We supply robot arms to builders of welding cells, who bolt them into their own machines and sell the whole. They ask for a six-axis arc welding robot arm. We need a design for the arm with its wire feed and torch; cabinet and welding supply stand apart.

1. Carry 10 kg at the tool flange. Reach 1,454 mm from the upright axis to the wrist centre.
2. Weld through two shifts a day. We plan 1,000 arms a year.
3. Bolt to the builders' pedestals: four M16 bolts on a 275 mm square. The tool flange has six M4 threads on a 56 mm circle.
4. Swing at least 150° to each side at the base, and at least 190° in all at the elbow, to reach low, high and folded back.
5. Turn at 150°/s or more on the three main axes, and 180°/s or more on the wrist axes.
6. Repeat within ±0.1 mm at the wire tip.
7. Feed a 350 A MIG torch with 1.2 mm wire from an ISO 544 S300 spool (15 kg) and with gas at 3 bar. The torch cable is 28 mm thick, must be under 1 m long for steady feeding, and must not hang outside forearm or wrist, where it snags on fixtures.
8. Keep welding current out of the arm's bearings and electronics.
9. Run from six 220 V servo channels, 4,750 W of motors in all. Hold its pose when power fails, and know its position when power returns.
10. Stand up to spatter and grinding dust.
11. Weigh under 250 kg complete, so that a common hoist can place it.
12. Cost us no more than EUR 8,000 to make, with feeder and torch.

Processes and suppliers are yours to propose.

---

## What full reach asks of the arm

The worst static case is the arm stretched level. The flange is then 1.38 m from the shoulder axis, so 10 kg asks 98 N × 1.38 m = 135 N m of J2. I estimate another 440 N m for the arm, feeder and torch, 575 N m in all. At J3 I estimate 125 N m with the torch alone; 10 kg adds 98 N × 0.77 m = 75, which makes 200 N m. Mass beyond the shoulder is therefore the thing to save.

The links are 170 mm from J1 forward to J2, 614 mm to J3, then 200 up and 640 forward to the wrist centre. Stretched, that is 170 + 614 + 670 = 1,454 mm.

## Where the heavy things ride

A parallelogram could hold the J3 drive down at the shoulder. That would take 8 kg off the elbow and 8 × 9.81 × 0.614 = 48 N m off J2. But a parallelogram folds flat before 180°, and the brief wants 190°. The J3 drive goes in the elbow, which then swings 220°.

The wire spool could ride there too, but spool and case weigh 17 kg and would add about 100 N m at J2. They hang on the turret. The feeder has to be near the torch, so it stands behind the elbow, where the torch cable is about 850 mm long.

## Three main joints

J1 and J2 share one bought set, a size 40 cycloidal reducer of 121:1 and a 1.8 kW motor; one larger order suits the cost aim. J3 has a size 20 reducer of the same ratio and 750 W. The reducers' own bearings carry the links.

- J1 lifts no weight. At full reach I estimate 80 kg m² of inertia, so the reducer's peak of 1,029 N m gives 13 rad/s², and 169°/s in 0.23 s.
- J2 needs 575 N m. The reducer is rated at 412 and peaks at 1,029; the motor can lift with about 550 for good, and holds 5.7 × 121 = 690 at rest.
- J3 needs 200 N m. The reducer is rated at 167 and peaks at 412; the motor can lift with about 230 for good.

Each reducer output enters its link by a 5 mm pilot, and six screws drive by grip. At J2, six M14 drawn to 75 kN grip with 75,000 × 0.12 × 0.274 m (the sum of their radii) = 2,470 N m, over twice the peak. Under each washer that is 75,000 / 264 mm² = 285 MPa. Ductile iron bears it and cast aluminium would not, so the lower arm is iron.

## A clear way for the torch cable

The cable runs straight from the feeder through J4, down the forearm's open middle and out through J6. The J4 shaft has a 64 mm bore. A 48.3 mm guide tube inside it parts the torch cable from the wrist motors' 5 mm leads.

A coaxial strain wave unit with a 64 mm hole would be several sizes larger than J4's torque needs. Instead a solid size 20 unit, 50:1, sits beside the barrel and drives through gears of 54 and 80 teeth, 74:1 in all. J5 uses the same size of unit, again for cost.

Nested drive tubes from the rear could turn J5 and J6, but they would have to fit round the cable and would swell the J4 shaft and bearing. Two small motors in the forearm, with a toothed belt down each side, leave the middle free. J5 is geared 100:1. J6 goes through a 5:1 gearhead, a 2:1 belt, a mitre pair on the J5 axis and gears of 16 and 72 teeth: 45:1. J5 therefore also turns J6, by 1 in 4.5, and the controller must take that out.

With 10 kg at the flange, J4 and J5 each need at most 98 × 0.1 = 9.8 N m for it, against 35 and 24 rated. That leaves J5 14 N m for wrist, torch and overhang. J6's 12 N m holds 10 kg up to 120 mm off its axis.

## Play at the wire tip

The J4 gears have 0.12 mm of play at a 60 mm radius. The wire tip can lie 520 mm from the J4 line, so it would wander by 1 mm. At J6 the same play on a 36 mm radius gives 0.19 mm at the bent torch's tip. The limit of ±0.1 mm is a band of 0.2 mm: the first is far over it, and the second alone nearly fills it.

So one gear of each pair is split, and six springs press its halves on opposite flanks. At J4, 6 × 82 N × 21 mm × 80/54 = 15 N m keeps the play out; at J6 it is 6 × 25 N × 29.5 mm = 4.4 N m. Beyond those torques the play returns.

## Cables past the turning base

A hollow J1 reducer would need at least a 56 mm hole for two 28 mm bundles, and a motor set aside on another gear. I keep the cheaper solid reducer with its motor on the axis. Two harness loops roll round it in the base, each in a steel guide spring. Their bend radius is 59 mm, and 7.6 diameters for the innermost 7 mm cable. An acetal ring lies under them.

Two 36 mm conduits take the harness up through the lower arm to the elbow. The welding cable is clamped outside that arm. At the torch a laminate ring stops the current; at the feeder an insulating housing, an acetal pad and bushes do.

## Castings for a thousand a year

Base, turret and lower arm are sand-cast in ductile iron. Elbow, forearm, wrist, hood and belt covers are sand-cast in A356, to spare J2. At this volume patterns cost far less than die-casting tools for such large links. The process asks for draft, mostly 1 to 3°, about 3 mm of stock on the main machined faces, and ways out for the cores; the base has a hatch for its own.

Brackets and flat covers are laser-cut. Shafts, rings and pulleys are turned, and gears are hobbed and hardened. Reducers, motors, bearings, seals, belts, mitre gears, connectors, feeder and torch are bought. Each joint's motor has a 24 V brake and an absolute encoder, and a battery in the base keeps the turn counts.

## Building and servicing it

1. Fit J1's reducer and the harness guides in the base, and lower the turret on.
2. Fit J1's motor and the J2 drive, then the lower arm.
3. Build the elbow on the bench, with its split pinion wound up and pinned. Once it is in mesh, draw the pin through the gear window, and bolt the elbow to the arm.
4. Build wrist and forearm, tension the belts, and screw the forearm on from behind.
5. Draw in the cables, grease, close the covers, and add feeder, spool and torch.

The battery comes out with its own lid. Grease points and belts are reached from outside or under covers. A gauge key in two notches sets each joint's zero.

## Check against the brief

1. Reach: met, 1,454 mm. Payload: met for holding at full stretch, where J2 asks 575 / 121 = 4.8 N m of a motor rated at 5.7, and J3 asks 200 / 121 = 1.7 of 2.4. Both loads exceed their reducers' ratings of 412 and 167 N m, but those are for 6,000 h of turning at 15 rpm and so bear on life, under 2. For moves, the peaks leave 454 and 212 N m to accelerate with. J2's motor lifts only about 550 for good, so how long it may lift at full stretch must be worked out. Without the torch, J5 can hold the 10 kg with its centre up to about 100 mm beyond the flange.
2. Two-shift life: to be tested. Even with the torch alone, J2 at full stretch is at 440 N m against 412 rated. With 10 kg as well, its reducer would last 6,000 × (412 / 575)^(10/3) = about 2,000 h if it turned there at 15 rpm all the time. Its life and J3's must be worked out from the loads and speeds of real welding programs; if short, they need larger reducers.
3. Mounting and flange patterns: met, four 18 mm holes on a 275 mm square and six M4 threads on a 56 mm circle.
4. Swing: met, ±167° against 150° and 220° against 190°.
5. Speed: not shown yet. I plan 169°/s on J1 to J3 against 150, then 300, 220 and 500°/s against 180. That takes up to 500 / 6 × 45 = 3,750 rpm; at the motors' rated 3,000 or so, J2 and J3 fall just short, at 149°/s. Their makers must confirm the top speed.
6. Repeatability: to be tested.
7. Torch supply: met for spool (50 mm spindle), gas (3 bar puts only 0.6 MPa in the hose's 1 mm wall) and torch cable, which is about 850 mm long against 1 m and runs inside forearm and wrist. How warm the welding cores get at 350 / 6 = 58 A each must be worked out for the duty cycle, then tested.
8. Insulation: provided at both ends; to be tested.
9. Supply: met, 2 × 1,800 + 750 + 200 + 2 × 100 = 4,750 W. Position is kept by the battery, for 5.2 Ah / 0.3 mA = about 17,000 h. Each joint's motor has a brake, but J2's must hold 575 / 121 = 4.8 N m at full stretch; to be tested.
10. Spatter and dust: the joints have seals and covers, but the welding cable, the wire liner and parts of the conduits and torch cable are exposed; to be tested.
11. Mass: 204 kg specified. That is my sum of the links before cables, which leaves about 46 kg under 250 for them; to be weighed. Three M12 holes take lifting eyes.
12. Cost: not costed; suppliers' quotes must show whether it keeps to EUR 8,000. Shared drives, solid reducers and sand castings serve it.

Weak spots still open: J4 to J6 have no hard stops, only the controller's limits. They need stops, or the buyer's word that the cabinet has safety-rated limits. The elbow's conduit closes to about R40 when the arm is fully folded. That is 2.9 diameters of its 14 mm trunk, where even a still cable gets 3.2, so it needs a wider loop and then a flex test.

design.py (build123d, millimetres) builds the pieces and their assembly, and ends with product, the parts list, where each made piece names the folder of its shop programs. Its other words: bodies: what moves as one, the first standing still; joins: how the copies of a body hold; joints: a tree, each at 0 in the pose drawn; couples: gears, screws, belts and cables; cables: drawn only; order: each copy with the way it comes from, and how far; show: about six seconds of the product at work; stands: false if it is held, hung or bolted down; mounted: what a wall, door or bench holds; yearly: how many are made in a year; spec: the ratings, loads, sizes and flows of such a product; drives: what moves each axis; tools: tool points with their payload. Part 1 of 5:

FILE: design.py
"""Six-axis arc welding robot with a hollow wrist: 10 kg payload, 1454 mm reach.

Each link is drawn in its own frame: x forward, y to the robot's left, z up, with the lower arm upright,
the forearm level and the flange looking down.
"""

import functools
import math
from typing import NamedTuple

from build123d import *


# ---------------------------------------------------------------- axes and pose
J2_X, J2_Z = 170, 445  # shoulder axis from the middle of the base
LOWER = 614  # J2 to J3
RISE = 200  # J3 up to the J4 line
FORE = 640  # J3 to the wrist centre, along the J4 line
HAND = 100  # wrist centre to the flange
LEAN, LIFT, TIP = 14, 22, 90  # lower arm back, forearm above level, flange down

BASE = Rot(0, 0, -90)
ARM = BASE * Pos(J2_X, 0, J2_Z) * Rot(0, -LEAN, 0)
ELBOW = ARM * Pos(0, 0, LOWER) * Rot(0, LEAN - LIFT, 0)
FOREARM = ELBOW * Pos(0, 0, RISE)
WRIST = FOREARM * Pos(FORE, 0, 0) * Rot(0, TIP - 90, 0)

DRAFT = 1.5  # on sand castings
TIGHT = 0.008  # a k5 shaft in its bearing
SLIP = 0.02  # of a pilot in its seat, and of a dowel in the piece that comes off
CLAMP_GAP = 0.3  # left under a flange, so that its screws clamp even the narrowest bearing ring; face sealant fills it


# ---------------------------------------------------------------- drawing aids
def level(z):
    """The plane at height z; its sketch reads (x, y)."""
    return Plane.XY.offset(z)


def side(y):
    """The plane across y; its sketch reads (x, z), and it looks to the robot's right."""
    return Plane.XZ.offset(-y)


def across(x):
    """The plane across x; its sketch reads (y, z), and it looks forward."""
    return Plane.YZ.offset(x)


def polar(radius, angle, about=(0, 0)):
    return about[0] + radius * math.cos(math.radians(angle)), about[1] + radius * math.sin(math.radians(angle))


def circle_of(count, diameter, start=0, about=(0, 0)):
    return [polar(diameter / 2, start + 360 * k / count, about) for k in range(count)]


def corners(width, height, about=(0, 0)):
    return [(about[0] + i * width / 2, about[1] + j * height / 2) for i, j in ((1, 1), (-1, 1), (-1, -1), (1, -1))]


def pad(x0, x1, y0, y1, r):
    """The four corner circles of a rounded rectangle."""
    return [(x1 - r, y1 - r, r), (x0 + r, y1 - r, r), (x0 + r, y0 + r, r), (x1 - r, y0 + r, r)]


def spoke(angle, circles, about=(0, 0)):
    """Circles that lie so far out along a spoke, and so far anticlockwise of it."""
    return [(*polar(aside, angle + 90, polar(out, angle, about)), r) for out, aside, r in circles]


def wedge(inner, outer, start, end, r, grow=0):
    """The corner circles of a lug between two radii, its flanks lying grow outside the spokes at start and end."""
    return spoke(start, [(inner + r, r - grow, r), (outer - r, r - grow, r)]) + spoke(end, [(outer - r, grow - r, r), (inner + r, grow - r, r)])


def tangents(circles, grow=0):
    """Where a band round circles (x, y, r) meets and leaves each one, anticlockwise; a negative r is a hollow."""
    normals = []
    for (x0, y0, r0), (x1, y1, r1) in zip(circles, circles[1:] + circles[:1]):
        normals.append(math.degrees(math.atan2(y1 - y0, x1 - x0) - math.acos((r0 - r1) / math.hypot(x1 - x0, y1 - y0))))
    arcs = []
    for (x, y, r), into, out in zip(circles, normals[-1:] + normals, normals):
        sweep = (out - into) % 360 - 360 * (r < 0)
        arcs.append([polar(r + grow, into + sweep * part, (x, y)) for part in (0, 0.5, 1)])
    return arcs


def band(circles, grow=0):
    """The face inside a band of straights and arcs round circles, grown by so much."""
    if len(circles) == 1:
        return Face(Wire.make_circle(circles[0][2] + grow, Plane(circles[0][:2])))
    arcs, edges = tangents(circles, grow), []
    for arc, following in zip(arcs, arcs[1:] + arcs[:1]):
        edges += [Edge.make_three_point_arc(*arc), Edge.make_line(arc[2], following[0])]
    return Face(Wire(edges))


def prism(circles, plane, start, end, grow=0, draft=0, edge=0):
    """A band raised from start to end along the plane's normal, narrowing by the draft, its far edge rounded."""
    with BuildPart() as body:
        outline = band(circles, grow)
        extrude(outline, abs(end - start), taper=draft)
        if edge:
            fillet(body.faces().sort_by(Axis.Z)[-1].edges(), edge)
    solid = body.part.solid() if end > start else body.part.solid().mirror(Plane.XY)
    return solid.moved(plane.offset(start).location)


def slab(circles, axis, start, end, **how):
    """A prism between two coordinates on the x, y or z axis."""
    way = -1 if axis == "y" else 1
    return prism(circles, {"x": Plane.YZ, "y": Plane.XZ, "z": Plane.XY}[axis], way * start, way * end, **how)


def rod(diameter, axis, start, end, at=(0, 0), **how):
    return slab([(*at, diameter / 2)], axis, start, end, **how)


def block(x0, x1, y0, y1, z0, z1):
    return Solid.make_box(x1 - x0, y1 - y0, z1 - z0, Plane((x0, y0, z0)))


def contour(points, grow=0):
    """A smooth closed curve through points that run anticlockwise, moved outward by grow."""
    moved = []
    for before, (x, y), after in zip(points[-1:] + points, points, points[1:] + points[:1]):
        out = Vector(after[1] - before[1], before[0] - after[0]).normalized()
        moved.append(Vector(x, y) + out * grow)
    return Wire([Edge.make_spline(moved, periodic=True, parameters=list(range(len(moved) + 1)))])


def spot(facing, at, point=(0, 0)):
    """The point in space that lies at so much along the axis of facing, such as "-y"."""
    u, v = point
    return {"x": (at, u, v), "y": (u, at, v), "z": (u, v, at)}[facing[1]]


def stand(facing, at, point=(0, 0), spin=0):
    """The place of a piece whose own z looks that way."""
    way = spot(facing, int(facing[0] + "1"))
    return Plane(spot(facing, at, point), x_dir=(0, 1, 0) if facing[1] == "x" else (1, 0, 0), z_dir=way).location * Rot(0, 0, spin)


PITCH = {3: 0.5, 4: 0.7, 5: 0.8, 6: 1, 8: 1.25, 10: 1.5, 12: 1.75, 14: 2}
TAP_DRILL = {3: 2.5, 4: 3.3, 5: 4.2, 6: 5, 8: 6.8, 10: 8.5, 12: 10.2, 14: 12}
CLEAR = {3: 3.4, 4: 4.5, 5: 5.5, 6: 6.6, 8: 9, 10: 11, 14: 15.5}
HEAD_ROOM = {3: 6, 4: 8, 5: 10, 6: 11, 8: 15}
DRILL_POINT = math.tan(math.radians(20))  # height of a 140 degree point, by its radius
LEAD_IN = 0.5
LIP_SLOPE = math.tan(math.radians(25))  # of the cone on which a shaft enters a lip seal (DIN 3760)
RING_LEAD, RING_ANGLE = 2.5, 20  # length and angle of the cone by which an O-ring enters its bore (ISO 3601-2)


class Holes(NamedTuple):
    """Like holes whose mouths lie at so much along an axis and look one way."""

    facing: str
    at: float
    points: list
    d: float
    depth: float
    kind: str = "drilled"  # or tapped, reamed, sunk (flat-bottomed)
    through: bool = False
    frame: Location = Location()  # for holes that lie aslant

    @property
    def drilled_depth(self):
        return self.depth + (3 * PITCH[self.d] if self.kind == "tapped" and not self.through else 0)

    def section(self):
        core = (TAP_DRILL[self.d] if self.kind == "tapped" and not self.through else self.d) / 2
        point = 0 if self.through or self.kind == "sunk" else core * DRILL_POINT
        points = [(0, 0), (self.d / 2, 0), (self.d / 2, -self.depth), (core, -self.depth), (core, -self.drilled_depth), (0, -self.drilled_depth - point)]
        return list(dict.fromkeys(points))


class Bore(NamedTuple):
    """A flat-bottomed bore; a seat is finished to H7 and has a lead-in, a long one if an O-ring goes in."""

    facing: str
    at: float
    centre: tuple
    d: float
    depth: float
    seat: bool = False
    ring: bool = False
    frame = Location()

    @property
    def points(self):
        return [self.centre]

    @property
    def floor(self):
        return self.at - self.depth * int(self.facing[0] + "1")

    def section(self):
        wider, length = (RING_LEAD * math.tan(math.radians(RING_ANGLE)), RING_LEAD) if self.ring else (LEAD_IN, LEAD_IN)
        mouth = [(self.d / 2 + wider, 0), (self.d / 2, -length)] if self.seat else [(self.d / 2, 0)]
        return [(0, 0), *mouth, (self.d / 2, -self.depth), (0, -self.depth)]


NOTCH_W = 4


class Notch(NamedTuple):
    """A joint's zero, milled with the link's seats: at zero, a gauge key drops into the notches of both links."""

    facing: str
    at: float
    centre: tuple
    angle: float
    radii: tuple
    depth: float

    @property
    def points(self):
        return [polar(r, self.angle, self.centre) for r in self.radii]

    @property
    def floor(self):
        return self.at - self.depth * int(self.facing[0] + "1")

    def solid(self):
        return slab([(*p, NOTCH_W / 2) for p in self.points], self.facing[1], self.floor, 2 * self.at - self.floor)


def tapped(facing, at, points, size, depth, through=False):
    return Holes(facing, at, points, size, depth, "tapped", through)


def passing(facing, at, points, size, depth):
    """Clearance holes for screws of that size."""
    return Holes(facing, at, points, CLEAR[size], depth, "drilled", True)


def sunk(facing, at, points, size, depth):
    """Counterbores for the heads of screws of that size."""
    return Holes(facing, at, points, HEAD_ROOM[size], depth, "sunk")


def doweled(facing, at, points, size, depth, tight=False):
    """Reamed holes in which dowels of that size are pressed, or slide."""
    return Holes(facing, at, points, size + (-SLIP if tight else SLIP), depth, "reamed")


def spun(section):
    """The solid of a section (radius, z) about z."""
    return Solid.revolve(Face(Wire.make_polygon([(r, 0, z) for r, z in section])), 360, Axis.Z)


def cut(*features):
    """Takes holes and bores out of the part that is being built."""
    for feature in features:
        tool = spun(feature.section())
        add([tool.moved(feature.frame * stand(feature.facing, feature.at, point)) for point in feature.points], mode=Mode.SUBTRACT)


def remove(*solids):
    for solid in solids:
        add(solid, mode=Mode.SUBTRACT)


def threads(*sets):
    """The tapped holes of a bought piece, as the product lists them."""
    return [
        {"male": False, "d": h.d, "pitch": PITCH[h.d], "from": spot(h.facing, h.at, p), "to": spot(h.facing, h.at - h.depth * int(h.facing[0] + "1"), p)}
        for h in sets
        for p in h.points
    ]


class Turned(NamedTuple):
    """A round piece from z = start up: the steps (diameter, z of its top) of its outside and of its bore."""

    start: float
    outside: list
    inside: list = []
    edge: float = LEAD_IN
    cones: tuple = (0, 0)  # what a seal's lead-in takes off the diameter of its lower and of its upper end

    def flank(self, steps, way):
        """Points (radius, z) up one flank, with every outer corner chamfered; way is 1 outside and -1 in the bore."""
        points, z = [], self.start
        for k, (d, top) in enumerate(steps):
            r = d / 2
            for end, other, turn in ((z, k - 1, 1), (top, k + 1, -1)):
                drop = (d - steps[other][0]) * way / 2 if 0 <= other < len(steps) else 99
                edge = min(self.edge, drop / 2, (top - z) / 3)
                cone = self.cones[turn < 0] / 2 if drop == 99 else 0
                if cone and way < 0:  # the rim between cone and bore may be narrow
                    edge = min(edge, 0.4 * (self.outside[min(turn, 0)][0] / 2 - cone - r))
                if cone and way > 0:
                    points += [(r - cone, end), (r, end + turn * cone / LIP_SLOPE)][::turn]
                elif drop > TIGHT:
                    points += [(r - way * edge, end), (r, end + turn * edge)][::turn]
                else:  # an inner corner, or the ramp onto a bearing's seat
                    points.append((r, end + turn * self.edge * (drop > 0)))
            z = top
        return points

    def section(self):
        bore = self.flank(self.inside, -1)[::-1] if self.inside else [(0, self.outside[-1][1]), (0, self.start)]
        return self.flank(self.outside, 1) + bore


def turn(piece):
    """Adds a turned body to the part that is being built."""
    revolve(Face(Wire.make_polygon([(r, 0, z) for r, z in piece.section()])), Axis.Z)


def make_turned(piece, *holes):
    with BuildPart() as part:
        turn(piece)
        cut(*holes)
    return part.part


def involute(module, teeth, backlash):
    """Radius and half angle up one flank of a tooth, from its root to its tip."""
    pitch, pressure = module * teeth / 2, math.radians(20)
    base, root, tip = pitch * math.cos(pressure), pitch - 1.25 * module, pitch + module
    start = max(base, root)
    points = []
    for radius in [root] * (root < base) + [start + (tip - start) * part for part in (0, 0.35, 1)]:
        roll = math.acos(min(base / radius, 1))
        half = (math.pi * module - 2 * backlash) / (4 * pitch) + math.tan(pressure) - pressure - math.tan(roll) + roll
        points.append((radius, math.degrees(half)))
    return points


def gear_face(module, teeth, backlash):
    """The section of a spur gear, one tooth on x."""
    flank, edges = involute(module, teeth, backlash), []
    for k in range(teeth):
        rising, falling = ([polar(r, 360 * k / teeth + way * a) for r, a in flank] for way in (-1, 1))
        for run in (rising, falling):
            edges += [Edge.make_line(*run[:2])] * (len(run) > 3) + [Edge.make_three_point_arc(*run[-3:])]
        edges += [Edge.make_line(rising[-1], falling[-1]), Edge.make_line(falling[0], polar(flank[0][0], 360 * (k + 1) / teeth - flank[0][1]))]
    return Face(Wire(edges))


class Teeth(NamedTuple):
    module: float
    count: int
    start: float
    end: float
    backlash: float = 0.06

    @property
    def tip_d(self):
        return self.module * (self.count + 2)


def hob(teeth):
    """Cuts the gaps between the teeth out of the part that is being built."""
    gaps = band([(0, 0, teeth.tip_d / 2 + 2)]) - gear_face(teeth.module, teeth.count, teeth.backlash)
    extrude(Pos(0, 0, teeth.start) * gaps, teeth.end - teeth.start, dir=(0, 0, 1), mode=Mode.SUBTRACT)


RING_T, RING_GROOVE = 1, 0.6  # of the spiral retaining rings


class Split(NamedTuple):
    """A gear without play: its loose half is wound up by one tooth against six springs, so that the halves press on opposite flanks.
    A service pin holds it so until it is in mesh: the pin's holes in the two halves line up only when it is wound."""

    teeth: Teeth  # of the fixed half
    end: float  # of the loose half
    land: float  # the diameter that the loose half turns on
    radius: float  # of the springs
    wire: float
    spring_d: float
    coils: int
    fitted: float
    free: float
    corner: float  # of the springs' pockets
    pin: tuple  # diameter, radius and angle of the service pin, which lies midway between two springs
    wrench: tuple  # diameter and radius of the two holes for the pin wrench

    @property
    def angles(self):
        return [self.pin[2] + 30 + 60 * k for k in range(6)]

    def pin_hole(self, facing, at, depth):
        return Holes(facing, at, [polar(*self.pin[1:])], self.pin[0], depth, "reamed", True)

    @property
    def loose_holes(self):
        (d, radius), face, thickness = self.wrench, self.teeth.end, self.end - self.teeth.end
        return self.pin_hole("-z", face, thickness), Holes("-z", face, circle_of(2, 2 * radius, self.pin[2] + 60), d, thickness, through=True)

    @property
    def loose(self):
        return self.teeth._replace(start=self.teeth.end, end=self.end)

    @property
    def blank(self):
        return Turned(self.teeth.end, [(self.teeth.tip_d, self.end)], [(self.land + 0.03, self.end)], 0.3)

    @property
    def play(self):
        """The angle through which either half would turn from flank to flank."""
        return math.degrees(4 * self.teeth.backlash / (self.teeth.module * self.teeth.count))

    @property
    def groove(self):
        return self.land - 2 * RING_GROOVE, self.end + 0.1, self.end + RING_T + 0.2

    @property
    def depth(self):
        return self.spring_d / 2 + 0.1

    def pocket(self, way):
        """A pocket as long as the free spring, which bears on its anticlockwise (1) or its clockwise (-1) end."""
        half = self.spring_d / 2 + self.corner
        return self.radius - half, self.radius + half, *sorted(way * v for v in (self.fitted / 2, self.fitted / 2 - self.free))

    def pockets(self, way):
        outline = pad(*self.pocket(way), self.corner)
        return [slab(spoke(a - self.play * (way > 0), outline), "z", self.teeth.end, self.teeth.end + way * self.depth) for a in self.angles]

    def ring_groove(self):
        d, start, end = self.groove
        return rod(self.land + 2, "z", start, end) - rod(d, "z", start, end)

    def springs(self):
        return [Rot(0, 0, a) * Pos(self.radius, -self.fitted / 2, self.teeth.end) * Rot(-90, 0, 0) for a in self.angles]


def make_loose_half(split):
    with BuildPart() as half:
        turn(split.blank)
        hob(split.loose)
        remove(split.pockets(1))
        cut(*split.loose_holes)
    return half.part


def make_gear_spring(split):
    with BuildPart() as spring:
        with BuildSketch():
            Circle(split.spring_d / 2)
            Circle(split.spring_d / 2 - split.wire, mode=Mode.SUBTRACT)
        extrude(amount=split.fitted)
    return spring.part


def make_retaining_ring(split):
    d, start, _ = split.groove
    return make_turned(Turned(start, [(split.land + 3.4, start + RING_T)], [(d, start + RING_T)], 0.1))


# ---------------------------------------------------------------- bought drives (their insides are not drawn)
class Cycloid(NamedTuple):
    """A two-stage cycloidal reducer: z = 0 on the face that bolts its case down, the output toward +z."""

    flange_d: float
    flange_t: float
    spigot_d: float
    spigot_h: float
    barrel_d: float
    output_d: float
    output_z: float
    case_screw: int
    case_circle: float
    output_screw: int
    output_rows: list  # radius and angle of one row of three screws; the other row lies opposite
    grease_port: tuple
    dowel: tuple  # radius and angle of the pin that clocks the link
    sleeve_d: float  # of the input gear, where the lip seal runs
    pinion_d: float
    pinion_end: float  # from the motor's face

    def case_points(self, about=(0, 0)):
        return circle_of(16, self.case_circle, 11.25, about)

    def output_points(self, spin=0, about=(0, 0)):
        return [polar(r, a + spin + half, about) for half in (0, 180) for r, a in self.output_rows]

    def dowel_points(self, spin=0, about=(0, 0)):
        return [polar(self.dowel[0], self.dowel[1] + spin, about)]

    @property
    def output_holes(self):
        return tapped("+z", self.output_z, self.output_points(), self.output_screw, 24)


SIZE_40 = Cycloid(190, 22, 160, 16, 160, 134, 48, 8, 175, 14, [(47, -35), (43, 0), (47, 35)], (54, -78), (48, 90), 35, 18, 81)
SIZE_20 = Cycloid(145, 20, 124, 13, 122, 104, 45, 6, 133, 10, [(34, -39), (33, 0), (34, 39)], (36, 88), (35, -90), 30, 14, 66)
CYCLOID_RATIO = 121
PILOT, WAVE_PILOT_H = 5, 3  # how far a cycloidal output enters its link, and a hub its strain wave unit
LINK_DOWEL, LINK_DOWEL_HOLE = (8, 20), 8.1  # the pilot centres a link and its screws' grip drives it; this dowel only clocks it
SEAL_CORD = 2.5  # of the O-rings, which are squeezed by a fifth
RING_STRETCH = 2  # a spigot's O-ring is bought so much smaller than its groove, and so lies snug in it


def make_cycloid_case(unit):
    with BuildPart() as case:
        top = unit.output_z - PILOT - 1
        turn(Turned(
            -unit.spigot_h,
            [(unit.spigot_d - SLIP, 0), (unit.flange_d, unit.flange_t), (unit.barrel_d, top)],
            [(unit.output_d + 0.4, 4), (unit.output_d - 8, 24), (unit.output_d + 0.4, top)],
            0.8,
        ))
        remove(rod(unit.spigot_d + 2, "z", -8.7, -5.3) - rod(unit.spigot_d - 4, "z", -9, -5))  # O-ring groove
        cut(passing("+z", unit.flange_t, unit.case_points(), unit.case_screw, unit.flange_t))
    return case.part


def make_cycloid_output(unit):
    with BuildPart() as carrier:
        wide, narrow = unit.sleeve_d + 3, unit.pinion_d + 3
        outside = [(unit.output_d, 3.8), (unit.output_d - 8.4, 24.2), (unit.output_d - SLIP, unit.output_z)]
        turn(Turned(2 - unit.spigot_h, outside, [(wide, 17), (narrow, unit.output_z - 6), (wide, unit.output_z)], 0.8))
        remove(rod(unit.output_d - 4, "z", unit.output_z - 2, unit.output_z) - rod(unit.output_d - 10.8, "z", 0, unit.output_z + 1))  # O-ring groove
        cut(unit.output_holes, Holes("+z", unit.output_z, [polar(*unit.grease_port)], 6, 20))
        cut(doweled("+z", unit.output_z, unit.dowel_points(), LINK_DOWEL[0], LINK_DOWEL[1] / 2, tight=True))
    return carrier.part


def make_input_gear(unit, motor):
    """The reducer's keyed input gear; z = 0 on the motor's face."""
    with BuildPart() as gear:
        shoulder, cone = motor.shaft_l + 8, SEAL_CONE[unit.sleeve_d] / 2
        turn(Turned(
            motor.pilot_h + 0.5,
            [(unit.sleeve_d, shoulder), (unit.pinion_d, unit.pinion_end)],
            [(motor.shaft_d + 0.02, motor.shaft_l), (CLEAR[6], unit.pinion_end)],
        ))
        remove(spun([(unit.sleeve_d / 2 - cone, shoulder), (unit.sleeve_d / 2 + cone, shoulder - 2 * cone / LIP_SLOPE), (unit.sleeve_d, shoulder)]))
        remove(motor.key(0.02, 0))
    return gear.part


class Motor(NamedTuple):
    """A servo motor with brake and encoder: z = 0 on its flange, the shaft toward +z, the plugs toward +x or on its rear."""

    frame: float
    length: float
    cap: float
    pilot_d: float
    pilot_h: float
    screw: int
    circle: float
    flange_t: float
    shaft_d: float
    shaft_l: float
    key_w: float  # none: the shaft has a flat
    plug: float
    stub: float  # how far the plugs stand out
    rear: bool = False

    def points(self, about=(0, 0)):
        return circle_of(4, self.circle, 45, about)

    def outline(self):
        return pad(-self.frame / 2, self.frame / 2, -self.frame / 2, self.frame / 2, self.frame * 0.15)

    def key(self, play=0, start=None):
        half = self.key_w / 2 + play
        return block(
            0, self.shaft_d / 2 + 0.4 * self.key_w + 10 * play, -half, half, self.pilot_h + 4 if start is None else start,
            self.shaft_l - (2 if start is None else 0),
        )

    def socket(self, k, out=0):
        """The mouth of the power plug (0) or the encoder plug (1), or a point so far outside it."""
        if self.rear:
            return 0, self.plug * (1 - 2 * k), -self.length - self.cap - self.stub - out
        return self.frame / 2 + self.stub + out, 0, self.plug * (2.2 - 1.5 * k) - self.length

    @property
    def end_hole(self):
        return tapped("+z", self.shaft_l, [(0, 0)], *((6, 16) if self.shaft_d > 15 else (5, 12)))


MOTOR_130 = Motor(130, 146, 24, 110, 5, 8, 145, 14, 22, 48, 6, 22, 22)
MOTOR_80 = Motor(80, 120, 20, 70, 3, 6, 90, 8, 19, 35, 6, 16, 48)
MOTOR_60 = Motor(60, 84, 16, 50, 3, 4, 70, 7, 14, 30, 5, 12, 12)
MOTOR_40 = Motor(40, 86, 14, 30, 2.5, 4, 46, 5, 8, 25, 0, 8, 6, True)  # its plugs face the opening behind the other cover
GEARMOTOR_40 = MOTOR_40._replace(length=122)
FLAT = 0.5  # depth of the flats that set screws bear on


def make_motor(motor):
    with BuildPart() as case:
        half, groove = motor.frame / 2, motor.frame / 40
        add(slab(motor.outline(), "z", 0, -motor.length, edge=1))
        add(rod(0.8 * motor.frame, "z", -motor.length, -motor.length - motor.cap, draft=4, edge=motor.frame / 20))  # encoder cap
        add(rod(motor.pilot_d, "z", 0, motor.pilot_h, edge=0.5))
        channel = HEAD_ROOM[motor.screw] / 2 + 1
        remove([slab([(x, y, channel), (1.5 * x, 1.5 * y, 2 * channel)], "z", -motor.flange_t, -motor.length - 1) for x, y in motor.points()])
        if motor.frame > 60:  # cooling ribs
            flute = block(half - groove, half + 1, 0.3 * half, 0.44 * half, 10 - motor.length, -motor.flange_t - 6)
            remove([Rot(0, 0, a) * Pos(0, shift * half, 0) * flute for a in (0, 90, 180, 270) for shift in (0, -0.37, -0.74)])
            seam = [slab(motor.outline(), "z", -0.72 * motor.length, -0.72 * motor.length - 1, grow=grow) for grow in (1, -0.8)]  # of the brake's housing
            remove(seam[0] - seam[1])
            for point in circle_of(4, 0.8 * motor.frame + motor.screw + 2, 45):  # tie bolts
                add(rod(motor.screw, "z", -motor.length, -motor.length - motor.screw, point, edge=0.5))
        for k in (0, 1):
            x, y, z = motor.socket(k)
            add(rod(motor.plug, "z", -motor.length, z, (x, y), edge=1) if motor.rear else rod(motor.plug, "x", half - groove - 1, x, (y, z), edge=1))
        cut(passing("+z", 0, motor.points(), motor.screw, motor.flange_t), Bore("+z", motor.pilot_h, (0, 0), motor.shaft_d + 0.2, motor.frame / 2))
    return case.part


def make_motor_shaft(motor):
    with BuildPart() as shaft:
        turn(Turned(motor.pilot_h + 0.2 - motor.frame / 2, [(motor.shaft_d, motor.shaft_l)]))
        if motor.key_w:
            add(motor.key())
            cut(motor.end_hole)
        else:
            remove(block(motor.shaft_d / 2 - FLAT, motor.shaft_d, -5, 5, motor.pilot_h + 2, motor.shaft_l))
    return shaft.part


# Strain wave unit, size 20, 50:1: z = 0 on the front of its flange, the output toward +z
WAVE_RATIO = 50
WAVE_D, WAVE_FLANGE, WAVE_BACK = 90, 14, 20
WAVE_OUTPUT_D, WAVE_OUTPUT, WAVE_PILOT = 70, 14, 40
WAVE_CASE_POINTS = circle_of(12, 84, 15)
WAVE_OUTPUT_HOLES = tapped("+z", WAVE_OUTPUT, circle_of(16, 62), 3, 8)
WAVE_HUB, WAVE_HUB_END = 32, 6
PULLEY_SHAFT = 12
# J5's unit is the sealed type: two ball bearings in its nose take the belt's pull
B6801 = (12, 21, 5)
WAVE_NOSE_D, WAVE_BEARINGS, WAVE_COLLAR, WAVE_SHAFT_END = 34, (-28.5, -18.5), -29.5, -37


def make_wave_case(sealed=False):
    outer, inner = WAVE_BEARINGS
    nose, seats = [(WAVE_NOSE_D, -WAVE_BACK)], [(B6801[1], outer + B6801[2]), (B6801[1] - 2, inner), (B6801[1], inner + B6801[2])]
    with BuildPart() as case:
        turn(Turned(
            outer if sealed else -WAVE_BACK,
            nose * sealed + [(WAVE_OUTPUT_D, -WAVE_FLANGE), (WAVE_D, 0)],
            seats * sealed + [(WAVE_HUB + 0.2, -12), (76.2, -4), (WAVE_OUTPUT_D + 0.2, 0)],
        ))
        cut(passing("+z", 0, WAVE_CASE_POINTS, 3, WAVE_FLANGE))
    return case.part


def make_wave_output():
    with BuildPart() as output:
        turn(Turned(-11.9, [(76, -4.1), (WAVE_OUTPUT_D, WAVE_OUTPUT)], [(WAVE_HUB + 6.2, -7), (WAVE_HUB + 0.2, WAVE_OUTPUT - 4), (WAVE_PILOT, WAVE_OUTPUT)]))
        cut(WAVE_OUTPUT_HOLES)
    return output.part


def make_wave_generator(motor_face=None):
    """For a motor whose face lies at that z, with a land for the input seal and a keyed bore that stops on the shaft's end; or else with a pulley's shaft."""
    hub = [(WAVE_HUB, -11.8), (WAVE_HUB + 6, -7.1), (WAVE_HUB, WAVE_HUB_END)]
    with BuildPart() as generator:
        if motor_face:
            bore = [(MOTOR_60.shaft_d + SLIP, motor_face + MOTOR_60.shaft_l), (CLEAR[MOTOR_60.end_hole.d], WAVE_HUB_END)]
            turn(Turned(motor_face + MOTOR_60.pilot_h + 0.5, [(SEAL_25[0], -WAVE_BACK), *hub], bore, cones=(SEAL_CONE[SEAL_25[0]], 0)))
            remove(Pos(0, 0, motor_face) * MOTOR_60.key(0.02, 0))
        else:
            outer, inner = WAVE_BEARINGS[0], WAVE_BEARINGS[1] + B6801[2]
            turn(Turned(WAVE_SHAFT_END, [(PULLEY_SHAFT, WAVE_COLLAR), (14.5, outer), (B6801[0], inner), (14.5, inner + 0.5), *hub], edge=0.2))
            remove(block(PULLEY_SHAFT / 2 - FLAT, 10, -5, 5, WAVE_SHAFT_END, WAVE_COLLAR - 1))
    return generator.part


# ---------------------------------------------------------------- bearings, seals and screws (bore, outside, width)
CRB9016, CRB6013 = (90, 130, 16), (60, 90, 13)  # crossed rollers between one-piece rings
B6812, B3001, NK12, B698 = (60, 78, 10), (12, 28, 12), (12, 19, 12), (8, 19, 6)
SEAL_35, SEAL_30, SEAL_25, SEAL_100, SEAL_90, SEAL_50 = (35, 52, 7), (30, 47, 7), (25, 35, 7), (100, 120, 8), (90, 100, 6), (50, 62, 5)
SEAL_CONE = {25: 2.5, 30: 2.5, 35: 3, 50: 3.5, 90: 4.5}  # what the lead-in takes off a shaft of that diameter (DIN 3760)
SEAL_PRESS = 0.3  # by which a seal's rubber jacket is larger than its bore


def make_ring(bearing, outer):
    bore, outside, width = bearing
    race = bore + 0.32 * (outside - bore)
    with BuildPart() as ring:
        turn(Turned(0, [(outside if outer else race, width)], [(race + 0.5 if outer else bore, width)], 0.3 if outside < 30 else 0.6))
    return ring.part


def make_needle_bearing():
    """Its needles run on the hardened shaft."""
    return make_turned(Turned(0, [(NK12[1], NK12[2])], [(NK12[0] + 0.03, NK12[2])], 0.3))


def make_seal(seal):
    """A lip seal, its lip drawn a little tighter than the shaft."""
    bore, outside, width = seal[0] / 2, (seal[1] + SEAL_PRESS) / 2, seal[2]
    wall = (outside - bore) / 3
    with BuildPart() as ring:
        with BuildSketch(Plane.XZ):
            Polygon(
                (bore + 0.4, 0), (outside - 0.4, 0), (outside, 0.4), (outside, width), (outside - wall, width), (outside - wall, 1.5),
                (bore + wall, 1.5), (bore + wall, width - 0.8), (bore - 0.15, width - 1.5), align=None,
            )
        revolve(axis=Axis.Z)
    return ring.part


def make_o_ring(bore):
    with BuildPart() as ring:
        Torus((bore + SEAL_CORD) / 2, SEAL_CORD / 2)
    return ring.part


CAP_HEAD = {3: (5.5, 2.5), 4: (7, 3), 5: (8.5, 4), 6: (10, 5), 8: (13, 6), 10: (16, 8), 14: (21, 12)}  # across the head and the key


@functools.cache
def make_screw(name):
    """A socket cap screw (ISO4762), button head screw (ISO7380) or set screw (ISO4026)."""
    kind, size = name.split(" M")
    d, length = map(int, size.split("x"))
    head, key = CAP_HEAD[d]
    top, key = {"ISO4762": (d, key), "ISO7380": (0.55 * d, 0.6 * d), "ISO4026": (0, d / 2)}[kind]
    crown = {
        "ISO4762": [(head / 2, 0), (head / 2, 0.9 * d), (head / 2 - 0.09 * d, d)],
        "ISO7380": [(0.95 * d, 0), (0.95 * d, 0.08 * d), (0.86 * d, 0.22 * d), (0.39 * d, top)],
        "ISO4026": [],
    }[kind]
    tip = min(0.12 * d, 0.6)
    with BuildPart() as screw:
        add(spun([(0, -length), (d / 2 - tip, -length), (d / 2, tip - length), (d / 2, 0), *crown, (0, top)]))
        with BuildSketch(level(top)):
            RegularPolygon(key / 2, 6, major_radius=False)
        extrude(amount=-0.55 * d if kind == "ISO4762" else -0.4 * d, mode=Mode.SUBTRACT)
    return screw.part


def make_dowel(d, length):
    with BuildPart() as pin:
        turn(Turned(0, [(d, length)], edge=d / 10))
    return pin.part


WASHER_14, WASHER_10, WASHER_4, WASHER_3 = (15, 24, 2.5), (10.5, 18, 1.6), (4.3, 12, 1), (3.2, 9, 0.8)
SHIM, INPUT_SHIM = (8.1, 11.5, 0.5), (8.1, 16, 0.5)  # each bears on the inner ring of its bearing, and on no more


def make_washer(washer):
    bore, outside, thickness = washer
    return make_plate([(0, 0, outside / 2)], thickness, ([(0, 0)], bore))


BUFFER_D, BUFFER_H, BUFFER_STUD = 20, 8, 8
STOP_PIN, STOP_PIN_OUT, STOP_SLEEVE_D = (16, 60), 20, 26


def make_buffer():
    """A polyurethane pad that is squeezed squarely between two iron lugs; z = 0 on its lug."""
    with BuildPart() as buffer:
        turn(Turned(-BUFFER_STUD, [(6, 0), (BUFFER_D, BUFFER_H)]))
    return buffer.part


def make_stop_sleeve():
    return make_turned(Turned(0, [(STOP_SLEEVE_D, STOP_PIN_OUT)], [(STOP_PIN[0] - 0.3, STOP_PIN_OUT)], 1))


class Nut(NamedTuple):
    d: float
    pitch: float
    flats: float
    height: float


GLAND_NUT, UNION_NUT, EARTH_NUT, SPOOL_NUT = Nut(25, 1.5, 30, 5), Nut(14, 1, 17, 4), Nut(6, 1, 10, 5.2), Nut(42, 3, 70, 12)
GLAND_D, GLAND_THREAD = GLAND_NUT.d, 10


def make_nut(size):
    with BuildPart() as nut:
        with BuildSketch():
            RegularPolygon(size.flats / 2, 6, major_radius=False)
            Circle(size.d / 2, mode=Mode.SUBTRACT)
        extrude(amount=size.height)
    return nut.part


SOCKET_DEPTH, BLOCK_FOOT, BLOCK_BOSS = 8, 8, 14


class PlugBlock(NamedTuple):
    """A frame of plug modules at which the harness branches; z = 0 on its seat."""

    width: float
    length: float
    height: float
    screws: list
    sockets: list  # the face, the point on it, and the diameter of the cable
    from_behind: bool = False  # or else its screws go down through it
    keyed: bool = True

    @property
    def holes(self):
        if self.from_behind:
            return [tapped("-z", 0, self.screws, 4, 10)]
        return [passing("+z", self.height, self.screws, 4, self.height), sunk("+z", self.height, self.screws, 4, self.height - BLOCK_FOOT)]

    def mouth(self, k):
        facing, point, _ = self.sockets[k]
        return stand(facing, {"x": self.width / 2, "y": self.length / 2, "z": self.height}[facing[1]] * int(facing[0] + "1"), point)


def make_plug_block(plugs):
    with BuildPart() as frame:
        add(slab(pad(-plugs.width / 2, plugs.width / 2, -plugs.length / 2, plugs.length / 2, 2), "z", 0, plugs.height, edge=1))
        for k, (*_, d) in enumerate(plugs.sockets):
            socket = rod(d + 3, "z", -SOCKET_DEPTH, 0)
            remove(plugs.mouth(k) * (socket - block(d / 2 + 0.5, d, -1, 1, -SOCKET_DEPTH, 0) if plugs.keyed else socket))
        cut(*plugs.holes)
    return frame.part


CLIP_FOOT, CLIP_SPAN, CLIP_W, CLIP_WALL = 5, 42, 20, 2.5
CLIP_HOLES = tapped("-z", 0, [(k * CLIP_SPAN / 2, 0) for k in (-1, 0, 1)], 4, CLIP_FOOT, True)


def make_clip(d):
    """A rubber-lined clip that grips a conduit or bundle, which runs along x; z = 0 under its foot."""
    with BuildPart() as clip:
        add(slab(pad(-CLIP_SPAN / 2 - 5, CLIP_SPAN / 2 + 5, -6, 6, 3), "z", 0, CLIP_FOOT))
        add(rod(d + 2 * CLIP_WALL, "x", -CLIP_W / 2, CLIP_W / 2, (0, CLIP_FOOT + d / 2)))
        remove(rod(d, "x", -CLIP_W / 2, CLIP_W / 2, (0, CLIP_FOOT + d / 2 + 0.2)))
        cut(CLIP_HOLES._replace(depth=CLIP_FOOT + 1))
    return clip.part


P_CLIP_POINTS = [(0, 22), (0, 33)]


def make_p_clip(d):
    """A rubber-lined clip whose tab lies beside what it grips, which runs along x; z = 0 under the tab."""
    with BuildPart() as clip:
        add(block(-CLIP_W / 2, CLIP_W / 2, 0, P_CLIP_POINTS[1][1] + 6, 0, CLIP_WALL))
        add(rod(d + 2 * CLIP_WALL - 0.2, "x", -CLIP_W / 2, CLIP_W / 2, (0, CLIP_WALL + d / 2)))
        remove(rod(d, "x", -CLIP_W / 2, CLIP_W / 2, (0, CLIP_WALL + d / 2)))
        cut(passing("+z", CLIP_WALL, P_CLIP_POINTS, 5, CLIP_WALL))
    return clip.part


def clip_holes(place, *which):
    """Where the holes of a clip's foot lie."""
    return [(place * Pos(*CLIP_HOLES.points[k])).position for k in which or (0, 2)]


def make_plate(outline, thickness, *holes):
    """A flat piece of sheet: its outline, less round holes (points, diameter) and other bands."""
    with BuildPart() as plate:
        with BuildSketch():
            add(band(outline))
            for hole in holes:
                if isinstance(hole, tuple):
                    with Locations(*hole[0]):
                        Circle(hole[1] / 2, mode=Mode.SUBTRACT)
                else:
                    add(band(hole), mode=Mode.SUBTRACT)
        extrude(amount=thickness)
    return plate.part


POWER_D, SIGNAL_D, WELD_CABLE_D, GAS_D = 14, 11, 17, 6  # the power trunk and the signal trunk up the arm, the welding cable and the gas hose
FLEX_D, GUIDE_D = 7, 28  # each of the high-flex cables that pass J1, and the steel spring that guides seven of them
GROMMET_T, GROMMET_SQUEEZE, SLIT = 12, 1, 0.5


def make_grommet(opening, cables):
    """A rubber block, squeezed into a cast opening, that grips cables (x, y, diameter, the way of the slit it enters by)."""
    with BuildPart() as grommet:
        with BuildSketch():
            add(band(opening, GROMMET_SQUEEZE))
            for x, y, d, slit in cables:
                with Locations(Pos(x, y) * Rot(0, 0, slit)):
                    Circle(d / 2, mode=Mode.SUBTRACT)
                    Rectangle(30, SLIT, align=(Align.MIN, Align.CENTER), mode=Mode.SUBTRACT)
        extrude(amount=GROMMET_T)
    return grommet.part


ZERO_L, ZERO_W, ZERO_T, ZERO_TICKS = 46, 10, 0.8, (-10, 0, 10)


def make_zero_plate(radius):
    """A joint's scale, rolled to the radius of its hub about z; it is glued on at zero, its middle tick facing the other link's notch."""
    by_length = math.degrees(1 / (radius + ZERO_T / 2))
    with BuildPart() as plate:
        with BuildSketch(Plane.XZ.rotated((0, 0, -ZERO_L / 2 * by_length))):
            with Locations((radius + ZERO_T / 2, 0)):
                Rectangle(ZERO_T, ZERO_W)
        revolve(axis=Axis.Z, revolution_arc=ZERO_L * by_length)
        remove([Rot(0, 0, tick * by_length) * block(radius + ZERO_T - 0.3, radius + 2, -0.1, 0.1, -3, 3) for tick in ZERO_TICKS])
    return plate.part


def make_flat_zero_plate():
    with BuildPart() as plate:
        add(block(0, ZERO_T, -ZERO_L / 2, ZERO_L / 2, -ZERO_W / 2, ZERO_W / 2))
        remove([block(ZERO_T - 0.3, ZERO_T, tick - 0.1, tick + 0.1, -3, 3) for tick in ZERO_TICKS])
    return plate.part


# ---------------------------------------------------------------- base
STOCK = 3  # for machining, on the castings
PLATE, PLATE_T, ANCHORS = 316, 24, 275
DRUM_D, DRUM_TOP, DRUM_WALL, DRUM_FLOOR = 312, 162, 10, 14
HOLLOW_D, HOLLOW_TOP = 272, 6  # under the floor
ROOM_D = DRUM_D - 2 * DRUM_WALL - 3
BASE_BLEND, WALL_BLEND = 8, 12  # at the foot of the walls, and in the corners between them
BASE_PARTING = 13
BOX_REAR, BOX_FRONT, BOX_BOTTOM, BOX_TOP, TUNNEL = -280, -208, 10, 142, 220
PEDESTAL_D, PEDESTAL_TOP = 204, 72
HATCH = pad(-256, -190, -85, 85, 16)  # the core's way out, under the connector box
HATCH_POINTS = [(x, y) for x in (-265, -180) for y in (-92, 0, 92)]
PANEL_WINDOW = pad(-134, 134, 32, 122, 8)
PANEL_POINTS = [(y, z) for y in (-135, -67, 0, 67, 135) for z in (27, 127)]
BASE_ANCHORS = Holes("+z", PLATE_T, corners(ANCHORS, ANCHORS), 18, PLATE_T, through=True)
BASE_SPOT_FACES = Holes("+z", PLATE_T, BASE_ANCHORS.points, 30, 1, "sunk")
BASE_SEAT = Bore("+z", PEDESTAL_TOP, (0, 0), SIZE_40.spigot_d, SIZE_40.spigot_h + 1, True, ring=True)
BASE_CASE_HOLES = tapped("+z", PEDESTAL_TOP, SIZE_40.case_points(), 8, 16)
BASE_HATCH_HOLES = tapped("-z", BOX_BOTTOM, HATCH_POINTS, 5, 8)
BASE_PANEL_HOLES = tapped("-x", BOX_REAR, PANEL_POINTS, 5, DRUM_WALL + 2, True)
# These holes hold the casting on the mill, and the slide ring covers them
BASE_TIES = passing("+z", DRUM_FLOOR, [polar(116, a) for a in (-120, -45, 45, 120)], 6, DRUM_FLOOR - HOLLOW_TOP)
BASE_RING_HOLES = tapped("+z", DRUM_FLOOR, [polar(116, a) for a in (-110, -35, 35, 110)], 4, BASE_TIES.depth, True)
SLIDE_T = 5
# The two harness loops: their radius, the angles at which the pedestal and the turret clip them, and where each turns up with J1 at zero
LOOP_R, LOOP_START, LOOP_END, LOOP_BEND = 124, 157.5, 130, 38
LOOP_FOOT, CLIP_PAD_R = DRUM_FLOOR + SLIDE_T + GUIDE_D / 2, LOOP_R - GUIDE_D / 2 - CLIP_WALL
BASE_CLIP_HOLES = [  # a driver reaches them through the rear panel's opening
    tapped("+x", CLIP_PAD_R, [(y, LOOP_FOOT + z) for y, z in P_CLIP_POINTS], 5, 11)._replace(frame=Rot(0, 0, way * LOOP_START)) for way in (1, -1)
]
BASE_DOWEL_HOLES = Holes("-z", 0, [(140, -95), (-140, 95)], 10, 14, "reamed")  # they find the robot's place again
BASE_GREASE_HOLE = tapped("-x", -PEDESTAL_D / 2 - 1, [(0, 51.5)], 8, 12)  # a tube leads to it from the rear panel
BASE_GREASE_WAY = Holes("-x", BASE_GREASE_HOLE.at, BASE_GREASE_HOLE.points, TAP_DRILL[8], 32)
J1_RANGE, J1_DOG, J1_STOP_R = 167, 4.2, 168  # half the range, half the angle of the turret's dog, and the radius of its buffers
STOP_LUG_ANGLE = 180 - J1_RANGE - J1_DOG - 0.6
STOP_LUG = wedge(135, 176, -STOP_LUG_ANGLE, STOP_LUG_ANGLE, 2, -BUFFER_H)  # the buffers meet it just past each end of the range
BASE_NOTCH = Notch("+z", DRUM_TOP, (0, 0), 0, (172, 178), 6)


@functools.cache
def base_shell():
    """The base as cast, without its core."""
    half = PLATE / 2
    foot = pad(BOX_REAR - STOCK - 2, half, -half, half, 13)
    hollows = [(x, TUNNEL / 2 + WALL_BLEND, -WALL_BLEND) for x in (-118, BOX_FRONT + WALL_BLEND + 0.5)]
    far = [*hollows, *pad(BOX_REAR - STOCK - 2, BOX_FRONT, -half, half, 13)[:2]]  # tunnel and connector box
    walls = slab([(0, 0, DRUM_D / 2 + 1), *far, *((x, -y, r) for x, y, r in far[::-1])], "z", BASE_PARTING, BOX_TOP, draft=1, edge=4)
    with BuildPart() as blend:
        add([walls, slab(foot, "z", BASE_PARTING - 1, PLATE_T, grow=2 * BASE_BLEND)])
        fillet(blend.faces().filter_by_position(Axis.Z, PLATE_T, PLATE_T)[0].inner_wires()[0].edges(), BASE_BLEND)
        add(slab(foot, "z", BASE_PARTING, PLATE_T + BASE_BLEND, grow=-2.2, draft=DRAFT), mode=Mode.INTERSECT)
    with BuildPart() as shell:
        add(slab(foot, "z", BASE_PARTING, PLATE_T, draft=DRAFT, edge=2))
        add(slab(foot, "z", BASE_PARTING, BOX_BOTTOM - STOCK, draft=DRAFT))
        add(slab(pad(-half, half, -half, half, 13), "z", BASE_PARTING, -STOCK, draft=DRAFT))
        add(walls)
        add(blend.part)
        add(Rot(0, 0, 180) * rod(DRUM_D + 2, "z", BASE_PARTING, DRUM_TOP + STOCK, draft=1))
        add(slab(STOP_LUG, "z", DRUM_TOP + STOCK, DRUM_TOP - 26))
    return shell.part


@functools.cache
def base_room():
    """The ring-shaped cable room, the tunnel and the connector box."""
    half = PLATE / 2 - DRUM_WALL
    with BuildPart() as room:
        add(rod(ROOM_D, "z", DRUM_TOP + 10, DRUM_FLOOR, edge=6))
        add(slab(pad(BOX_REAR + 10, BOX_FRONT - DRUM_WALL, -half, half, 8), "z", 24, BOX_TOP - DRUM_WALL, draft=1, edge=4))
        add(slab(pad(BOX_REAR + 20, -90, DRUM_WALL - TUNNEL / 2, TUNNEL / 2 - DRUM_WALL, 8), "z", 24, BOX_TOP - DRUM_WALL, draft=1, edge=4))
        add(slab(HATCH, "z", 30, -4, draft=DRAFT))
        add(slab(PANEL_WINDOW, "x", BOX_REAR + 20, BOX_REAR - 10))
        remove(rod(PEDESTAL_D + 3, "z", 0, PEDESTAL_TOP + STOCK, draft=DRAFT))
        remove([holes.frame * slab(pad(PEDESTAL_D / 2 - 8, CLIP_PAD_R, -13, 13, 3), "z", 0, PEDESTAL_TOP) for holes in BASE_CLIP_HOLES])
        add(rod(SIZE_40.spigot_d - 2 * STOCK, "z", PEDESTAL_TOP + 10, 48, draft=DRAFT, edge=5))  # grease sump
    return room.part


def base_hollow():
    """Under the pedestal."""
    return rod(180, "z", -STOCK - 1, 36, draft=4, edge=10) + rod(HOLLOW_D, "z", -STOCK - 1, HOLLOW_TOP, draft=4, edge=3)


def make_base():
    with BuildPart() as base:
        add(base_shell())
        remove(base_room(), base_hollow())
        remove(block(-400, 400, -400, 400, -20, 0), block(-400, -PLATE / 2, -400, 400, -20, BOX_BOTTOM))  # foot and hatch faces
        remove(block(-400, BOX_REAR, -400, 400, 0, 200), block(-400, 400, -400, 400, DRUM_TOP, 200))  # panel face and rim
        remove(rod(PEDESTAL_D + 10, "z", PEDESTAL_TOP, PEDESTAL_TOP + 10))
        remove(BASE_NOTCH.solid())
        cut(BASE_SEAT, BASE_CASE_HOLES, BASE_ANCHORS, BASE_SPOT_FACES, BASE_DOWEL_HOLES, BASE_HATCH_HOLES, BASE_PANEL_HOLES)
        cut(BASE_TIES, BASE_RING_HOLES, *BASE_CLIP_HOLES, BASE_GREASE_WAY, BASE_GREASE_HOLE, BASE_RELIEFS)
    return base.part


# The harness loops roll on an acetal ring, between a guard round the reducer and a liner on the cast wall; a felt ring shuts the gap to the turret
SLIDE_RADII, SLIDE_ANGLE = (106, 138), 130
SLIDE_HOLES = passing("+z", SLIDE_T, BASE_RING_HOLES.points, 4, SLIDE_T)
SLIDE_HEADS = sunk("+z", SLIDE_T, SLIDE_HOLES.points, 4, 2.5)
GUARD_R, GUARD_H, GUARD_T, GUARD_ANGLE = SIZE_40.flange_d / 2 + 0.1, 66, 0.8, 358
LINER_R, LINER_H, LINER_MIDDLE = ROOM_D / 2 - GUARD_T - 0.1, 140, 91
LINER_NOTCH = (135, BOX_TOP - DRUM_WALL - LINER_MIDDLE)  # from this angle on, only what lies over the tunnel is left


def make_slide_ring():
    inner, outer = SLIDE_RADII
    with BuildPart() as ring:
        with BuildSketch():
            Circle(outer)
            Circle(inner, mode=Mode.SUBTRACT)
            Polygon((0, 0), polar(2 * outer, SLIDE_ANGLE), polar(2 * outer, -SLIDE_ANGLE), align=None, mode=Mode.SUBTRACT)
        extrude(amount=SLIDE_T)
        cut(SLIDE_HOLES, SLIDE_HEADS)
    return ring.part


def open_ring(radius, angle, bottom, top):
    """Rolled sheet, its middle on x."""
    with BuildPart() as ring:
        with BuildSketch(Plane.XZ.rotated((0, 0, -angle / 2))):
            with Locations((radius, bottom)):
                Rectangle(GUARD_T, top - bottom, align=(Align.MIN, Align.MIN))
        revolve(axis=Axis.Z, revolution_arc=angle)
    return ring.part


def make_harness_guard():
    """z = 0 at half its height."""
    return open_ring(GUARD_R, GUARD_ANGLE, -GUARD_H / 2, GUARD_H / 2)


def make_drum_liner():
    """z = 0 at half its height."""
    angle, z = LINER_NOTCH
    with BuildPart() as liner:
        add([open_ring(LINER_R, 2 * angle, -LINER_H / 2, z), open_ring(LINER_R, GUARD_ANGLE, z, LINER_H / 2)])
    return liner.part

def make_rim_seal():
    return make_plate([(0, 0, DRUM_D / 2 - 3)], FLOOR - DRUM_TOP, ([(0, 0)], DRUM_D - 18))


SHEET = 3
POWER_PLUG, SIGNAL_PLUG, EARTH_STUD, BATTERY_AT = (104, 77), (30, 77), (67, 56), (-25, 77)  # 17 for a finger between the connectors' levers
WELD_SOCKET, GAS_UNION, GREASE_UNION = (-70, 100), (-70, 68), (-70, 45)
LID_W, LID_H = 44, 84
CONNECTOR_W, CONNECTOR_PEGS, CONNECTOR_FLANGE = 43.4, 57, 5  # size B, over its flange and over the pegs that the plug's levers catch


class Connector(NamedTuple):
    """The bulkhead housing of a heavy connector, its length along y."""

    length: float
    span: float  # of its screws
    window: float  # in the panel

    @property
    def holes(self):
        return passing("+z", CONNECTOR_FLANGE, corners(32, self.span), 4, CONNECTOR_FLANGE)

    def outline(self, grow=0):
        return pad(-17.5 - grow, 17.5 + grow, -self.window / 2 - grow, self.window / 2 + grow, 3)


SIZE_16B, SIZE_10B = Connector(113, 103, 82), Connector(93, 83, 60)
CONNECTORS = [(SIZE_16B, POWER_PLUG), (SIZE_10B, SIGNAL_PLUG)]
BOARD_AT, BOARD_W, BOARD_H, BOARD_T, BOARD_GAP = (-112, 77), 76, 38, 1.6, 15  # it stands upright
BOARD_POINTS, BOARD_R, BOARD_PLUG_X = corners(BOARD_W - 8, BOARD_H - 8), 2, 25
BATTERY, BATTERY_H, LID_POINTS = pad(-18, 18, -30, 30, 4), 18, [(0, -36), (0, 36)]
BATTERY_HOLES = tapped("-z", 0, [(0, -22), (0, 22)], 3, 8)


def shifted(points, by):
    return [(x + by[0], y + by[1], *rest) for x, y, *rest in points]


PANEL_LID_HOLES = tapped("+z", SHEET, shifted(LID_POINTS, BATTERY_AT), 3, SHEET, True)
PANEL_CONNECTOR_HOLES = tapped("+z", SHEET, [p for size, at in CONNECTORS for p in shifted(size.holes.points, at)], 4, SHEET, True)
BASE_RELIEFS = Holes("-x", BOX_REAR, shifted(SIZE_16B.holes.points, POWER_PLUG), CLEAR[5], 3)  # for the tips of the larger connector's screws
BOARD_PLACES = shifted([(v, u) for u, v in BOARD_POINTS], BOARD_AT)


def make_hatch_cover():
    return make_plate(pad(-272, -172, -154, 154, 8), SHEET, (HATCH_POINTS, CLEAR[5]))


def make_rear_panel():
    windows = [shifted(size.outline(), at) for size, at in CONNECTORS] + [shifted(pad(-19, 19, -31, 31, 5), BATTERY_AT)]
    return make_plate(
        pad(-146, 146, 19, 135, 8), SHEET, (PANEL_POINTS, CLEAR[5]), (PANEL_CONNECTOR_HOLES.points, 4), (BOARD_PLACES, CLEAR[3]),
        (PANEL_LID_HOLES.points, 3), ([WELD_SOCKET], GLAND_D + 0.4), ([GAS_UNION, GREASE_UNION], UNION_NUT.d + 0.4), ([EARTH_STUD], CLEAR[6]), *windows,
    )


def make_battery_lid():
    """The pack comes out with it."""
    return make_plate(pad(-LID_W / 2, LID_W / 2, -LID_H / 2, LID_H / 2, 5), SHEET, (LID_POINTS + BATTERY_HOLES.points, CLEAR[3]))


def make_heavy_connector(size):
    """With its keyed insert; z = 0 on the panel."""
    with BuildPart() as plug:
        add(slab(pad(-CONNECTOR_W / 2, CONNECTOR_W / 2, -size.length / 2, size.length / 2, 4), "z", 0, CONNECTOR_FLANGE, edge=1))
        add(slab(size.outline(2.5), "z", CONNECTOR_FLANGE, 28))
        add([rod(7, "x", -CONNECTOR_PEGS / 2, CONNECTOR_PEGS / 2, (way * (size.window / 2 - 14), 16)) for way in (-1, 1)])
        add(slab(size.outline(-1), "z", 0, -18))
        remove(slab(size.outline(-1), "z", 16, 28) - block(13, 18, -2, 2, 10, 30))
        cut(size.holes)
    return plug.part


def make_weld_socket():
    with BuildPart() as socket:
        turn(Turned(-24, [(GLAND_D - 2, -GLAND_THREAD), (GLAND_D, 0), (32, 12)], [(3 * FLEX_D, -14), (8, -6), (13, 12)], 0.3))
    return socket.part


UNION_THREAD, UNION_L, LUG_T, LUG_L = 16, 22, 0.8, 20


def make_gas_union():
    """A bulkhead union with a push-in collet at each end; z = 0 on the panel."""
    with BuildPart() as union:
        with BuildSketch():
            RegularPolygon(UNION_NUT.flats / 2, 6, major_radius=False)
            Circle(GAS_D / 2, mode=Mode.SUBTRACT)
        extrude(amount=UNION_NUT.height)
        turn(Turned(-UNION_L, [(11, -UNION_THREAD), (UNION_NUT.d, UNION_NUT.height), (11, 10)], [(GAS_D, 10)]))
    return union.part


FITTING_L, FITTING_THREAD = 18, 8


def make_grease_union():
    """A grease nipple outside, a push-in collet inside; z = 0 on the panel."""
    with BuildPart() as union:
        with BuildSketch():
            RegularPolygon(UNION_NUT.flats / 2, 6, major_radius=False)
            Circle(2, mode=Mode.SUBTRACT)
        extrude(amount=UNION_NUT.height)
        turn(Turned(-UNION_L, [(11, -UNION_THREAD), (UNION_NUT.d, UNION_NUT.height), (5, 8), (6.5, 12)], [(GAS_D, -8), (4, 4), (2, 12)]))
    return union.part


def make_grease_fitting():
    """A push-in fitting with a hexagon socket; z = 0 on the casting."""
    return make_turned(Turned(-FITTING_THREAD, [(8, 0), (12, FITTING_L)], [(4, 4), (GAS_D, FITTING_L)]))


def make_earth_lug():
    with BuildPart() as lug:
        add([slab([(0, 0, 6), (0, -12, 2.5)], "z", 0, LUG_T), rod(5, "y", -10, -LUG_L, (0, 2.5))])
        remove(rod(6.4, "z", 0, LUG_T))
    return lug.part


def make_battery_board():
    """Fuses the encoders' battery, and feeds them for ten minutes while it is changed."""
    return make_plate(pad(-BOARD_W / 2, BOARD_W / 2, -BOARD_H / 2, BOARD_H / 2, BOARD_R), BOARD_T, (BOARD_POINTS, 3.2))


SPACER_HOLE = tapped("+z", BOARD_GAP, [(0, 0)], 3, BOARD_GAP, True)


def make_board_spacer():
    with BuildPart() as spacer:
        with BuildSketch():
            RegularPolygon(2.75, 6, major_radius=False)
        extrude(amount=SPACER_HOLE.depth)
        cut(SPACER_HOLE)
    return spacer.part


def make_battery_pack():
    with BuildPart() as pack:
        add(slab(BATTERY, "z", 0, BATTERY_H, edge=2))
        cut(BATTERY_HOLES)
    return pack.part


# ---------------------------------------------------------------- turret
J2 = (J2_X, J2_Z)
FLOOR, FLOOR_TOP, DISC_R = 165, 178, 177
TURRET_WALL, RIM_Z = 10, 362
J1_OUTPUT = PEDESTAL_TOP + SIZE_40.output_z
J1_HEADS, J1_SEAT, J1_MOTOR = 140, 160, 176
J2_SEAT, J2_MOTOR, HUB_BACK, HUB_R = -49, -2, 12, 102
CASE_NEAR, CASE_FAR, CASE_TOP, CASE_FRONT = -175, 90, 283, -102  # the cable box
CASE_ARC = (82, 0, 325)  # its rear wall in plan
CASE_END = [(-26, 238, 46), (-300, 274, 10), (-300, 190, 10), (-6, 204, 24)]
CONDUIT_D = 36
CONDUIT_Y = CASE_NEAR + CLIP_FOOT + CONDUIT_D / 2
COVER_CLIP = stand("+y", CASE_NEAR, (-16, 226), -52)  # it grips the conduit behind the side cover
CONDUIT_NOTCH = [[(-2, 228, 19), (24, 305, 19)], pad(0, 24, 218, 290, 4)]
# Sections of the bowl: z, the crease, x of the front and of the rear, the far side from front to rear, the near side from rear to front
BOWL = [
    (170, (165, -52), 173, -174, [(123, 123), (0, 174), (-123, 123)], [(-123, -123), (0, -174), (87, -150), (138, -105)]),
    (210, (178, -52), 183, -173, [(131, 122), (2, 171), (-122, 122)], [(-121, -121), (0, -163), (86, -138), (138, -93)]),
    (265, (206, -52), 210, -168, [(158, 120), (12, 165), (-115, 120)], [(-115, -112), (0, -134), (82, -106), (142, -71)]),
    (330, (236, -52), 240, -160, [(188, 117), (28, 158), (-105, 116)], [(-108, -95), (5, -89), (80, -67), (155, -55)]),
    (390, (260, -52), 263, -155, [(206, 114), (42, 152), (-98, 112)], [(-100, -78), (10, -61), (85, -54), (165, -53)]),
    (445, (268, -52), 270, -153, [(212, 112), (50, 150), (-94, 110)], [(-96, -74), (12, -56), (90, -53), (175, -53)]),
    (500, (268, -52), 270, -152, [(212, 111), (52, 149), (-92, 109)], [(-95, -73), (12, -55), (91, -53), (176, -53)]),
    (560, (268, -52), 270, -152, [(212, 111), (52, 149), (-92, 109)], [(-95, -73), (12, -55), (91, -53), (176, -53)]),
]
TURRET_SIDE = [(*J2, HUB_R), (-34, 381, -100), (-300, 271, 10), (-300, 110, 10), (330, 110, 10), (330, 445, 10), (277, 462, -5)]
J2_RANGE = (-90, 155)  # back, forward
LUG_R, LUG_HALF, LUG_ANGLES, LUG_END = 116, 12, (94, 124), -56  # the arm's stop lug: its faces lie on these spokes, and each carries a buffer
J2_STOPS = [(LUG_ANGLES[0] - J2_RANGE[1] - 0.3, -1), (LUG_ANGLES[1] - J2_RANGE[0] + 0.3, 1)]  # the spoke of each of the turret's lugs, and its side
J2_STOP_L, J2_STOP_TOP, J2_STOP_FOOT = 34, -76, LUG_END + 2
J2_ZERO = -13
SIDE_POINTS = [(-162, 185.5), (-60, 185.5), (14, 212), (-30, 278.5), (-110, 278.5)]
COVER_CLIP_POINTS = [(p.X, p.Z) for p in clip_holes(COVER_CLIP)]
TOP_POINTS = [(-180, -168), (-114, -130), (-114, -20), (-114, 82), (-222, 82), (-237, 0), (-221, -100)]
GLAND_AT, BLIND_AT, BLIND_D = (-154, 256), (-44, 256), 15
SPOOL_POINTS = corners(52, 32, (-180, 224))
J2_SPIN = 17  # of the rows of screws in the arm's hub
TURRET_PILOT = Bore("-z", J1_OUTPUT - PILOT, (0, 0), SIZE_40.output_d, PILOT, True)
TURRET_DOWEL_HOLE = Holes("-z", J1_OUTPUT, SIZE_40.dowel_points(), LINK_DOWEL_HOLE, 12, "reamed")
DOG, DOG_FOOT = wedge(J1_STOP_R - 10, J1_STOP_R + 14, 180 - J1_DOG, 180 + J1_DOG, 2), BOX_TOP + 2  # J1's stop, under the cable box
